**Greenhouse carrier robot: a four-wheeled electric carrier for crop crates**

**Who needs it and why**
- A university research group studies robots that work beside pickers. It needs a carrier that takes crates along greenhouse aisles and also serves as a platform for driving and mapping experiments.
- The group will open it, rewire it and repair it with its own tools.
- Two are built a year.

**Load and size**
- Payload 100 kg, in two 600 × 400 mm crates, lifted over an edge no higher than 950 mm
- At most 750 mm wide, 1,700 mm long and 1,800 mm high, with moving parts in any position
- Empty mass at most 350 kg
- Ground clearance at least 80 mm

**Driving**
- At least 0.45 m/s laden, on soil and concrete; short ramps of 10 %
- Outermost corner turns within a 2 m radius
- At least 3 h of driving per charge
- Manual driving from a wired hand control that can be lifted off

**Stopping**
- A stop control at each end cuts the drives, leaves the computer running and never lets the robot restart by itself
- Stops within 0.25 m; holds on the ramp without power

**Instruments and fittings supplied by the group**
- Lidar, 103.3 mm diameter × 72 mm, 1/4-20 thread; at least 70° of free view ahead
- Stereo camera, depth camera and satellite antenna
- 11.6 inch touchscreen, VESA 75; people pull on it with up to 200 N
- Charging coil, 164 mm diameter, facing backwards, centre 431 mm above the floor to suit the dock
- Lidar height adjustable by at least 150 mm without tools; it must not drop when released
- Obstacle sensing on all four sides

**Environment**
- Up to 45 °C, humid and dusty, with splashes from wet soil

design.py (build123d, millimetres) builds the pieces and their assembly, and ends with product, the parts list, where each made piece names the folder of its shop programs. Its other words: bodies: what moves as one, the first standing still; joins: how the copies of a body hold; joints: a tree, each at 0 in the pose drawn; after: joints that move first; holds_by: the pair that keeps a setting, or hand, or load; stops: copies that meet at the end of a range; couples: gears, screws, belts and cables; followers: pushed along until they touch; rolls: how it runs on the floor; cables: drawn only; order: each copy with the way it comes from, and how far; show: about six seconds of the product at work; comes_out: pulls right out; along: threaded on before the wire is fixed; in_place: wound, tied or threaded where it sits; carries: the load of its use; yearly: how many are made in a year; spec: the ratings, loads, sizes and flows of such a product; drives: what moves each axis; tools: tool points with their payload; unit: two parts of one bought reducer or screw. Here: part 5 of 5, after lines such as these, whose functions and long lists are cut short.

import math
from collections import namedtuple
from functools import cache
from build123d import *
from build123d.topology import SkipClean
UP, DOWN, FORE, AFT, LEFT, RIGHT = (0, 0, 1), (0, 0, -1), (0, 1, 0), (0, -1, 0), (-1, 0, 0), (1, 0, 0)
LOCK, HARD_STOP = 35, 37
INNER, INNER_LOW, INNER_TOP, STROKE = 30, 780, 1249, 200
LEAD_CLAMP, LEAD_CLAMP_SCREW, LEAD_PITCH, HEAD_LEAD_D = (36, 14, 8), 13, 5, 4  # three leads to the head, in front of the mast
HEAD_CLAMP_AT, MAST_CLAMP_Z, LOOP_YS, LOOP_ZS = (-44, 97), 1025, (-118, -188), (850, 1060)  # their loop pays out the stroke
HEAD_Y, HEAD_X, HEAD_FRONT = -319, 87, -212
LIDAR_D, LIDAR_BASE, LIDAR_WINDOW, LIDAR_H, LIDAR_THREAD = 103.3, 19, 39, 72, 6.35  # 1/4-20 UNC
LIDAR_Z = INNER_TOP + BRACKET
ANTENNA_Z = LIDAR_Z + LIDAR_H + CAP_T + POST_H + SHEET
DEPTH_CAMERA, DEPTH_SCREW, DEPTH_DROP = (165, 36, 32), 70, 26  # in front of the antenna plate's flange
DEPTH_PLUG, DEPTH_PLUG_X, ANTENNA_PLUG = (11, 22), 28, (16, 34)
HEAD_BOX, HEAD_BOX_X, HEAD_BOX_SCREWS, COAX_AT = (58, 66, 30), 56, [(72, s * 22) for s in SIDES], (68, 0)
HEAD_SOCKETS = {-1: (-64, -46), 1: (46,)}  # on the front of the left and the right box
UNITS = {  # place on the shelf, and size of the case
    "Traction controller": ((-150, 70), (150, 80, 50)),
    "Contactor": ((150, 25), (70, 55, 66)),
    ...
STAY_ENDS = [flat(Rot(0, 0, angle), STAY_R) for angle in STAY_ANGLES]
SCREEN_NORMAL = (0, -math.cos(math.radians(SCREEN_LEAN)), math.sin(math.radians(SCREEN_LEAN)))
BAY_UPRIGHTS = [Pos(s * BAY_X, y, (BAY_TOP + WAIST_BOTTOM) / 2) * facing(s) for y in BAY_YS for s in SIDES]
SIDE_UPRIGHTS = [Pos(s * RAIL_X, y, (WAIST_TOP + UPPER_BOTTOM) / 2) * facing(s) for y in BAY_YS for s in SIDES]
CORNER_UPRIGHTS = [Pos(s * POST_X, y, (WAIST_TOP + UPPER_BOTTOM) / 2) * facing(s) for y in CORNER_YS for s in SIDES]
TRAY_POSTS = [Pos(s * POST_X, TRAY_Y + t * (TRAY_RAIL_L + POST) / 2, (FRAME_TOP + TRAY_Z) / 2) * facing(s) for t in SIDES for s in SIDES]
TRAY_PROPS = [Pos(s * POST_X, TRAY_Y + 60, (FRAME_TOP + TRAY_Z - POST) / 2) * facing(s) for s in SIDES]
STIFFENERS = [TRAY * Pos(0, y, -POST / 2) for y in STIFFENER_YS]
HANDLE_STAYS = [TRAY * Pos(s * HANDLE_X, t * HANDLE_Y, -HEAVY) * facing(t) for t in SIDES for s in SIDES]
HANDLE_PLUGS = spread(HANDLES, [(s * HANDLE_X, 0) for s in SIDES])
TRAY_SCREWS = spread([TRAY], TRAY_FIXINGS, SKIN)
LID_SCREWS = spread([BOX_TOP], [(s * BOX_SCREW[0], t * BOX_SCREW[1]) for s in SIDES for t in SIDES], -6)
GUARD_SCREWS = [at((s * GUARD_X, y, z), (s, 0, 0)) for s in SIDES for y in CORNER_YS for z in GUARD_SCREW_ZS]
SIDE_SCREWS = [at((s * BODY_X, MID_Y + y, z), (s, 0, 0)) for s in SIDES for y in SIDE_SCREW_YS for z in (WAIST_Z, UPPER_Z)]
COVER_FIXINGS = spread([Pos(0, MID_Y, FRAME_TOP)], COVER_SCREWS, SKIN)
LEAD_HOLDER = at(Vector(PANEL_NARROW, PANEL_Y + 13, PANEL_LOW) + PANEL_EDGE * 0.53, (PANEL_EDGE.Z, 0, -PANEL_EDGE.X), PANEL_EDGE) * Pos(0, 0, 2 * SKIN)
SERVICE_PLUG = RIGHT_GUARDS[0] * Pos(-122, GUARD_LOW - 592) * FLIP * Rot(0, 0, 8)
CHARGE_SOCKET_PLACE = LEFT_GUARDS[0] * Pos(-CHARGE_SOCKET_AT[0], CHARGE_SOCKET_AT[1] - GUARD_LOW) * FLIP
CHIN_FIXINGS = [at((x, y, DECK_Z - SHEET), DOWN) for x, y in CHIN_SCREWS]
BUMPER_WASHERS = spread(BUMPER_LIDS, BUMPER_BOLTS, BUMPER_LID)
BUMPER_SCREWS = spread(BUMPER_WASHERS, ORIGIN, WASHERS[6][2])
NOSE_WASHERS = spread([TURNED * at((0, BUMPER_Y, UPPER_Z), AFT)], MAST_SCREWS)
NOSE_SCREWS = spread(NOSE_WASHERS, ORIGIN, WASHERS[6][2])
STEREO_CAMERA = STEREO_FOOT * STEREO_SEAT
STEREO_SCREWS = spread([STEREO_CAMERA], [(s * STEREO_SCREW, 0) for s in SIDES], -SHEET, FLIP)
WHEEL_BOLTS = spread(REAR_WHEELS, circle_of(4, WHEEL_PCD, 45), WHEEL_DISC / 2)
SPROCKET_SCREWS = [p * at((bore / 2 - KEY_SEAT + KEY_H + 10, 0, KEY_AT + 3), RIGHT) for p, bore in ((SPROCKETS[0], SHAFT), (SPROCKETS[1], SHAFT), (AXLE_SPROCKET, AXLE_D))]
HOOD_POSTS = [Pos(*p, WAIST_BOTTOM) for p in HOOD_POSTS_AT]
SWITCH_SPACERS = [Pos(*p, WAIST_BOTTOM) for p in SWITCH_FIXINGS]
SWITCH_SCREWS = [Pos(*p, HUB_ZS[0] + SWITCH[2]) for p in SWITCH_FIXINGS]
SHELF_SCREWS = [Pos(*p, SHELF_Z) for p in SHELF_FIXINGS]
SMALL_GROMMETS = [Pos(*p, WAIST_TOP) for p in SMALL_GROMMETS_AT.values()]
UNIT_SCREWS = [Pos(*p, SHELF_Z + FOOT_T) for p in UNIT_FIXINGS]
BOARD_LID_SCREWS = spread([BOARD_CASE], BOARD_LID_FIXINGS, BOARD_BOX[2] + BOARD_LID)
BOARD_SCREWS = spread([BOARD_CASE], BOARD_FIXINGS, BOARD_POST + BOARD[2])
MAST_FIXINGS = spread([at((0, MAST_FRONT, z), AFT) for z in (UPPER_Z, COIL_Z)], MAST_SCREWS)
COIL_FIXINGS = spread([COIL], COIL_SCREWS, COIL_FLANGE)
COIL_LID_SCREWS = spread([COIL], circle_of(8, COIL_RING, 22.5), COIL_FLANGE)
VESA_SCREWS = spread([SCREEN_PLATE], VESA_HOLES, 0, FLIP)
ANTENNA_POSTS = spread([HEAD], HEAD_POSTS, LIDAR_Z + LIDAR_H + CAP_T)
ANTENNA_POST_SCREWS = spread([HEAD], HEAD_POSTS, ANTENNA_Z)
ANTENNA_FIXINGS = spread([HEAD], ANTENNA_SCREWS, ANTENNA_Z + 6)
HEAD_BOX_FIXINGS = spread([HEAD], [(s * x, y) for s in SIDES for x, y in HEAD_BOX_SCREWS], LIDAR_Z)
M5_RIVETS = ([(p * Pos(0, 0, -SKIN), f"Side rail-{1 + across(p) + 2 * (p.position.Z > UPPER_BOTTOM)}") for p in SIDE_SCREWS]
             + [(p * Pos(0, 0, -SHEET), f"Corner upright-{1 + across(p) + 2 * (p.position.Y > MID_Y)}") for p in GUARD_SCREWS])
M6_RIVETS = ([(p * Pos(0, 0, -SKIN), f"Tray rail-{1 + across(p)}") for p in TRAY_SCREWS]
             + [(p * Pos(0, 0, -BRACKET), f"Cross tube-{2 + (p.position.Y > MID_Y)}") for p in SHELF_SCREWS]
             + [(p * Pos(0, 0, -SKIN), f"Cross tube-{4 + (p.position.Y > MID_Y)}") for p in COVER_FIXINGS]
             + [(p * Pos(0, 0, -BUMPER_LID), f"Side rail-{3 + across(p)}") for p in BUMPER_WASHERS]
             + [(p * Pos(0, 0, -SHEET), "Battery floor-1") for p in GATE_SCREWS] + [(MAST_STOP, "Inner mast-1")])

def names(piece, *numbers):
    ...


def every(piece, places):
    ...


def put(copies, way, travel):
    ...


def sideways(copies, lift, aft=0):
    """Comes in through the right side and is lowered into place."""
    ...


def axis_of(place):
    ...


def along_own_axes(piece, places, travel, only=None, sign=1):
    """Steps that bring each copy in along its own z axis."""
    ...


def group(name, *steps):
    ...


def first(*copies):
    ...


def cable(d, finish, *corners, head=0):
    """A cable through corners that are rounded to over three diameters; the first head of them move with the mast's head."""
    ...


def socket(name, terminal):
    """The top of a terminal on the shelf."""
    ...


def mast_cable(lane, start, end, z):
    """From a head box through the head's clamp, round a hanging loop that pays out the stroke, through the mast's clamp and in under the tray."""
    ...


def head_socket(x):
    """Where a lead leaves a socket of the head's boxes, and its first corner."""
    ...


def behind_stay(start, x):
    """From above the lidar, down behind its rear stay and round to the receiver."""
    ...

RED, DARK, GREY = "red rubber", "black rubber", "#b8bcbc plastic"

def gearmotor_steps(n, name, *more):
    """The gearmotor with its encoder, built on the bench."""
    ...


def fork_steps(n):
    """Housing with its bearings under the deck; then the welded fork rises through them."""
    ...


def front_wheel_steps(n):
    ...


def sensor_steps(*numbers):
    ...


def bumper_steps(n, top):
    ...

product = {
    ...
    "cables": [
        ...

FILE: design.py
        cable(5, DARK, (-LIDAR_D / 2, HEAD_Y, LIDAR_Z + 9), (-108, HEAD_Y, LIDAR_Z + 9), (-108, HEAD_Y, LIDAR_Z - 27), (-HEAD_BOX_X - HEAD_BOX[0] / 2, HEAD_Y, LIDAR_Z - 27), head=4),
        behind_stay([(0, HEAD_Y - ANTENNA_PLUG[0] / 2, ANTENNA_Z - ANTENNA_PLUG[1] + 7)], -2.5),
        behind_stay([(DEPTH_PLUG_X, HEAD_FRONT - DEPTH_PLUG[1], ANTENNA_Z - DEPTH_DROP), (DEPTH_PLUG_X, HEAD_Y - 35, ANTENNA_Z - DEPTH_DROP)], 2.5),
        mast_cable(-1, head_socket(HEAD_SOCKETS[-1][0]), socket("Computer", "lidar"), 630),
        mast_cable(0, head_socket(HEAD_SOCKETS[-1][1]), socket("Converter", "head"), 594),
        mast_cable(1, [*head_socket(HEAD_SOCKETS[1][0]), head_socket(HEAD_CLAMP_AT[0] + LEAD_PITCH)[1]], socket("Computer", "receiver"), 642),
    ],
    "order": [
        # the chassis, in its jig
        first("Bay cross-1"), put(names("Bay rail", 1, 2), FORE, 30), put(["Bay cross-2"], FORE, 30), put(every("Bay upright", BAY_UPRIGHTS), UP, 30),
        put(["Battery floor-1"], UP, 340), put(names("Cross tube", 2, 3), UP, 30), put(["Side rail-1"], LEFT, 30), put(["Side rail-2"], RIGHT, 30), put(["Cross tube-1"], UP, 60),
        put(["Motor plate-1"], DOWN, 30), put(names("Axle plate", 1, 2), DOWN, 30), put(["Steering deck-1"], DOWN, 30), put(names("Stop post", 1, 2), UP, 60),
        put(["Bumper arm-1"], AFT, 30), put(["Tail plate-1"], AFT, 30), put(["Splash plate-1"], UP, 30),
        put(every("Side upright", SIDE_UPRIGHTS) + every("Corner upright", CORNER_UPRIGHTS), UP, 30), put(names("Side rail", 3, 4), UP, 30), put(names("Cross tube", 4, 5), UP, 60),
        put(["Bumper arm-2"], AFT, 30), put(["Bumper arm-3"], FORE, 30), put(["Arm plate-1"], AFT, 30), put(["Arm plate-2"], FORE, 30),
        put(every("Tray post", TRAY_POSTS) + every("Tray prop", TRAY_PROPS), UP, 30), put(names("Tray rail", 1, 2), UP, 40),
        *along_own_axes("Rivet nut M5", [p for p, _ in M5_RIVETS], 25), put(every("Rivet nut M6", M6_RIVETS[:-1]), UP, 25), put(["Splash grommet-1"], UP, 15),
        # traction
        *gearmotor_steps(1, "Traction", "Traction brake-1", "Brake disc-1"), {"put": ["@Traction drive"], "path": [[0, 0, -115], [0, -520, 0]]},
        put(names("Gearbox washer", 1, 2, 3, 4), RIGHT, 20), put(names("Gearbox bolt", 1, 2, 3, 4), RIGHT, 45),
        group("jack", first("Jack bolt-1"), put(["Jack nut-1"], UP, 45), put(["Jack block-1"], UP, 35)), put(["@jack"], DOWN, 60), put(names("Jack block screw", 1, 2), LEFT, 45),
        put(["Sprocket-1"], RIGHT, 100), *along_own_axes("Sprocket set screw", SPROCKET_SCREWS, 35, [1]),
        group("axle", first("Rear axle-1"), put(["Axle key-1"], UP, 15), put(["Axle sprocket-1"], RIGHT, 230), put(["Sprocket set screw-3"], UP, 75)),
        put(["@axle"], DOWN, 160),
        *(step for n, way in ((1, LEFT), (2, RIGHT)) for step in (
            put([f"Axle bearing-{n}", f"Axle bearing insert-{n}"], way, 160), put(names("Bearing bolt", 2 * n - 1, 2 * n), way, 50),
            put(names("Bearing nut", 2 * n - 1, 2 * n), -Vector(way), 22), put([f"Insert set screw-{n}"], DOWN, 15),
            put([f"Hub key-{n}"], UP, 15), put([f"Rear hub-{n}"], way, 100), put([f"End washer-{n}"], way, 40), put([f"End nut-{n}"], way, 40))),
        {"put": ["Traction chain-1"], "in_place": "threaded"},
        # steering
        *gearmotor_steps(2, "Steering", "Steering worm-1"), put(["@Steering drive"], DOWN, 120),
        put(names("Gearbox washer", 5, 6, 7, 8), UP, 20), put(names("Gearbox screw", 1, 2, 3, 4), UP, 45),
        put(["Sprocket-2"], UP, 50), *along_own_axes("Sprocket set screw", SPROCKET_SCREWS, 35, [2]),
        *fork_steps(1), *fork_steps(2),
        put(every("Switch spacer", SWITCH_SPACERS), UP, 120), put(["Limit switch-1", "Switch plunger-1"], UP, 100), put(["Limit switch-2", "Switch plunger-2"], UP, 100),
        put(every("Switch screw", SWITCH_SCREWS), UP, 130),
        put(["Sprocket-3", "Steering finger-1"], UP, 100), put(names("Sprocket", 4, 5), UP, 70), put(names("Stem ring", 3, 4), UP, 45),
        put(names("End washer", 3, 4), UP, 40), put(names("End nut", 3, 4), UP, 40),
        {"put": ["Steering chain-1"], "in_place": "threaded"}, {"put": ["Link chain-1"], "in_place": "threaded"}, put(every("Hood spacer", HOOD_POSTS), UP, 100),
        put(["Front panel-1"], DOWN, 160), put(every("Chin screw", CHIN_FIXINGS), DOWN, 20),
        # wheels
        *front_wheel_steps(1), *front_wheel_steps(2),
        put(["Rear rim-1", "Rear tyre-1"], LEFT, 150), put(["Rear rim-2", "Rear tyre-2"], RIGHT, 150), *along_own_axes("Wheel bolt", WHEEL_BOLTS, 100),
        # batteries and electronics
        put(names("Battery rod", 1, 2), UP, 30), put(names("Rod nut", 1, 2), UP, 320), put(names("Rod nut", 3, 4), DOWN, 50),
        group("board lid", first("Board box lid-1"), put(["Cable seal-1"], UP, 15)),
        group("electronics", first("Electronics shelf-1"), put(["Grommet-1", *every("Small grommet", SMALL_GROMMETS)], UP, 15),
              put([*(f"{name}-1" for name in UNITS if name != "Second contactor"), "Contactor-2", "Board box-1"], UP, 30), put(every("Unit screw", UNIT_SCREWS), UP, 80),
              put(["Interface board-1"], UP, 50), put(every("Board screw", BOARD_SCREWS), UP, 45), put(["@board lid"], UP, 30), put(every("Board lid screw", BOARD_LID_SCREWS), UP, 20)),
        {"put": ["@electronics"], "path": [[0, 0, 30], [0, 45, 0], [0, 0, 300]]}, put(every("Shelf screw", SHELF_SCREWS), UP, 40),
        # what is changed in service goes in through one side
        sideways(["Chain hood-1"], 110, 36), put(every("Hood screw", HOOD_POSTS), UP, 30),
        group("battery 1", first("Battery-1"), put(["Pole boot-1", "Main fuse-1"], UP, 30), put(["Pole screw-1"], UP, 30)), put(["@battery 1"], RIGHT, 600),
        group("battery 2", first("Battery-2"), put(names("Pole boot", 2, 3), UP, 30)), put(["@battery 2"], RIGHT, 600),
        put(["Battery gate-1"], RIGHT, 60), put(names("Gate screw", 1, 2), UP, 25),
        group("hold-down", first("Battery clamp-1"), put(["Battery pad-1"], DOWN, 20)), sideways(["@hold-down"], 29), sideways(names("Clamp nut", 1, 2), 14),
        # guards and bumpers
        group("rear panel", first("Rear panel-1"), put(["Charger-1"], FORE, 30), put(names("Charger screw", 1, 2), AFT, 20), put(["Lead holder-1"], axis_of(LEAD_HOLDER), 20),
              put(names("Lead grommet", 1, 2), FORE, 15)),
        put(["@rear panel"], AFT, 90), put(names("Panel screw", 1, 2), AFT, 20),
        put(["Left wheel guard-1", "Right wheel guard-2"], LEFT, 30), put(["Right wheel guard-1", "Left wheel guard-2"], RIGHT, 30), *along_own_axes("Guard screw", GUARD_SCREWS, 25),
        group("console", *bumper_steps(1, "Console top-1"),
              put(["Start button-1", "Mode selector-1", "Double rocker-1", "Battery meter-1", "Lamp-1", "Status display-1"], UP, 50), put(["Stop switch-1", "Stop mushroom-1"], UP, 50),
              put(names("Panel nut", 5, 6, 7), DOWN, 42), put(["Isolator-1", "Isolator knob-1"], UP, 60), put(["Isolator nut-1"], DOWN, 60)),
        group("stereo", first("Stereo bracket-1"), put(["Stereo camera-1"], axis_of(STEREO_CAMERA), 20), *along_own_axes("Stereo screw", STEREO_SCREWS, 15)),
        group("front bumper", *bumper_steps(2, "Front top-1"), put(["Stop switch-2", "Stop mushroom-2"], UP, 50), put(["Panel nut-8"], DOWN, 42), put(["@stereo"], UP, 20),
              put(names("Stereo bolt", 1, 2), UP, 35), put(names("Stereo washer", 1, 2), DOWN, 15), put(names("Stereo nut", 1, 2), DOWN, 15)),
        put(["@console"], UP, 180), put(["@front bumper"], UP, 180),
        put(every("Bumper washer", BUMPER_WASHERS), UP, 10), put(every("Bumper screw", BUMPER_SCREWS), UP, 40),
        put(every("Nose washer", NOSE_WASHERS), FORE, 10), put(every("Nose screw", NOSE_SCREWS), FORE, 25),
        group("left side", first("Side guard-1"), *sensor_steps(9, 10), put(names("Sensor nut", 1, 2, 3, 4), RIGHT, 15)),
        group("right side", first("Side guard-2"), *sensor_steps(11, 12), put(names("Sensor nut", 5, 6, 7, 8), LEFT, 15)),
        put(["@left side"], LEFT, 60), put(["@right side"], RIGHT, 60), *along_own_axes("Side screw", SIDE_SCREWS, 25),
        put(["Service plug-1"], axis_of(SERVICE_PLUG), 20), put(["Charge socket-1"], axis_of(CHARGE_SOCKET_PLACE), 20),
        group("cover", first("Top cover-1"), put(names("Cover grommet", 1, 2, 3), UP, 15)), put(["@cover"], UP, 80), put(every("Cover screw", COVER_FIXINGS), UP, 80),
        # tray and hand box
        group("tray", first("Tray-1"), put(every("Tray stiffener", STIFFENERS), DOWN, 20), put(every("Handle stay", HANDLE_STAYS), DOWN, 20),
              put(["Handle-1"], AFT, 20), put(["Handle-2"], FORE, 20),
              put(every("Handle plug", HANDLE_PLUGS), DOWN, 25), put(["Cable clip-1"], AFT, 20)),
        put(["@tray"], UP, 60), put(every("Tray screw", TRAY_SCREWS), UP, 25),
        group("box lid", first("Hand box lid-1"), put([*names("Joystick", 1, 2), "Speed potentiometer-1", "Enable button-1"], UP, 50), put(names("Panel nut", 1, 2, 3, 4), DOWN, 45)),
        group("hand box", first("Hand box-1"), put(names("Gland", 1, 2), AFT, 20), put(names("Gland nut", 1, 2), FORE, 20),
              put(names("Sealing washer", 1, 2), UP, 100), put(names("Box screw", 1, 2), UP, 110), put(names("Box magnet", 1, 2), DOWN, 20),
              put(["@box lid"], UP, 50), put(every("Lid screw", LID_SCREWS), UP, 30)),
        put(["@hand box"], UP, 60),
        # mast
        group("mast", first("Mast-1"), put(["Mast bracket-1", "Mast foot-1", "Clamp boss-1", "Drag boss-1"], FORE, 20), put(["Coil plate-1", "Screen arm-1"], AFT, 20),
              put(["Screen plate-1"], SCREEN_NORMAL, 20), put(["Aerial tab-1"], LEFT, 20), put(["Aerial tab-2"], RIGHT, 20)),
        group("head", first("Inner mast-1"), put(["Lidar plate-1"], UP, 20), put([f"Rivet nut M6-{len(M6_RIVETS)}"], RIGHT, 25),
              put(["Mast bush-1"], DOWN, 450), put(["Mast shoe-1"], DOWN, 35), put(names("Lidar dowel", 1, 2), UP, 15),
              put(["Lidar base-1", "Lidar window-1", "Lidar top-1"], UP, 20), put(["Lidar screw-1"], DOWN, 20),
              put(every("Lidar stay", STAY_ENDS), UP, 90), put(names("Stay screw", 1, 2, 3), DOWN, 20), put(["Lidar cap-1"], UP, 20), put(names("Stay screw", 4, 5, 6), UP, 20),
              put(["Lidar interface-1", "Satellite receiver-1"], DOWN, 20), put(every("Head box screw", HEAD_BOX_FIXINGS), UP, 20),
              put(["Lead clamp-2"], DOWN, 20), put(names("Lead clamp screw", 3, 4), DOWN, 20),
              put(every("Antenna spacer", ANTENNA_POSTS), UP, 15), put(["Antenna plate-1"], UP, 60), put(every("Antenna plate screw", ANTENNA_POST_SCREWS), UP, 20),
              put(["Satellite antenna-1"], UP, 45), put(every("Antenna screw", ANTENNA_FIXINGS), UP, 25), put(every("Antenna nut", ANTENNA_FIXINGS), DOWN, 15),
              put(["Depth camera-1"], FORE, 30), put(names("Depth camera screw", 1, 2), AFT, 20)),
        put(["@mast"], AFT, 40), put(every("Mast screw", MAST_FIXINGS), AFT, 70),
        put(["Charging coil-1"], AFT, 20), put(every("Coil screw", COIL_FIXINGS) + every("Coil lid screw", COIL_LID_SCREWS), AFT, 30), put(every("Coil nut", COIL_FIXINGS), FORE, 15),
        put(["Screen case-1", "Screen bezel-1", "Screen gasket-1", "Screen glass-1", "Screen plug-1"], SCREEN_NORMAL, 30), put(every("Screen screw", VESA_SCREWS), -Vector(SCREEN_NORMAL), 20),
        put(["@head"], UP, 480), put(["Mast stop screw-1"], RIGHT, 25), put(["Star knob-1"], FORE, 25),
        put(["Drag pad-1"], FORE, 55), put(["Drag spring-1"], FORE, 45), put(["Drag screw-1"], FORE, 25),
        put(["Lead clamp-1"], FORE, 20), put(names("Lead clamp screw", 1, 2), FORE, 20), put(names("Aerial", 1, 2), UP, 25), put(names("Aerial nut", 1, 2), DOWN, 25),
    ],
    "show": [
        {"move": {"rear axle": -200}, "seconds": 1.5},
        {"move": {"rear axle": -260, "steering": LOCK}, "seconds": 1.7},
        {"move": {"rear axle": -380, "steering": -LOCK}, "seconds": 3.4},
        {"move": {"rear axle": -440, "steering": 0, "mast clamp": 360}, "seconds": 1.7},
        {"move": {"mast": STROKE}, "seconds": 1},
    ],
    "spec": {"grams": 291000, "volts": 24, "watts": 640, "mates": [["Screen plate-1", "VESA 75"], ["Rear hub-1", "PCD 100"]],
             "loads": [{"joint": "rear axle", "newton_metres": 115}]},
}
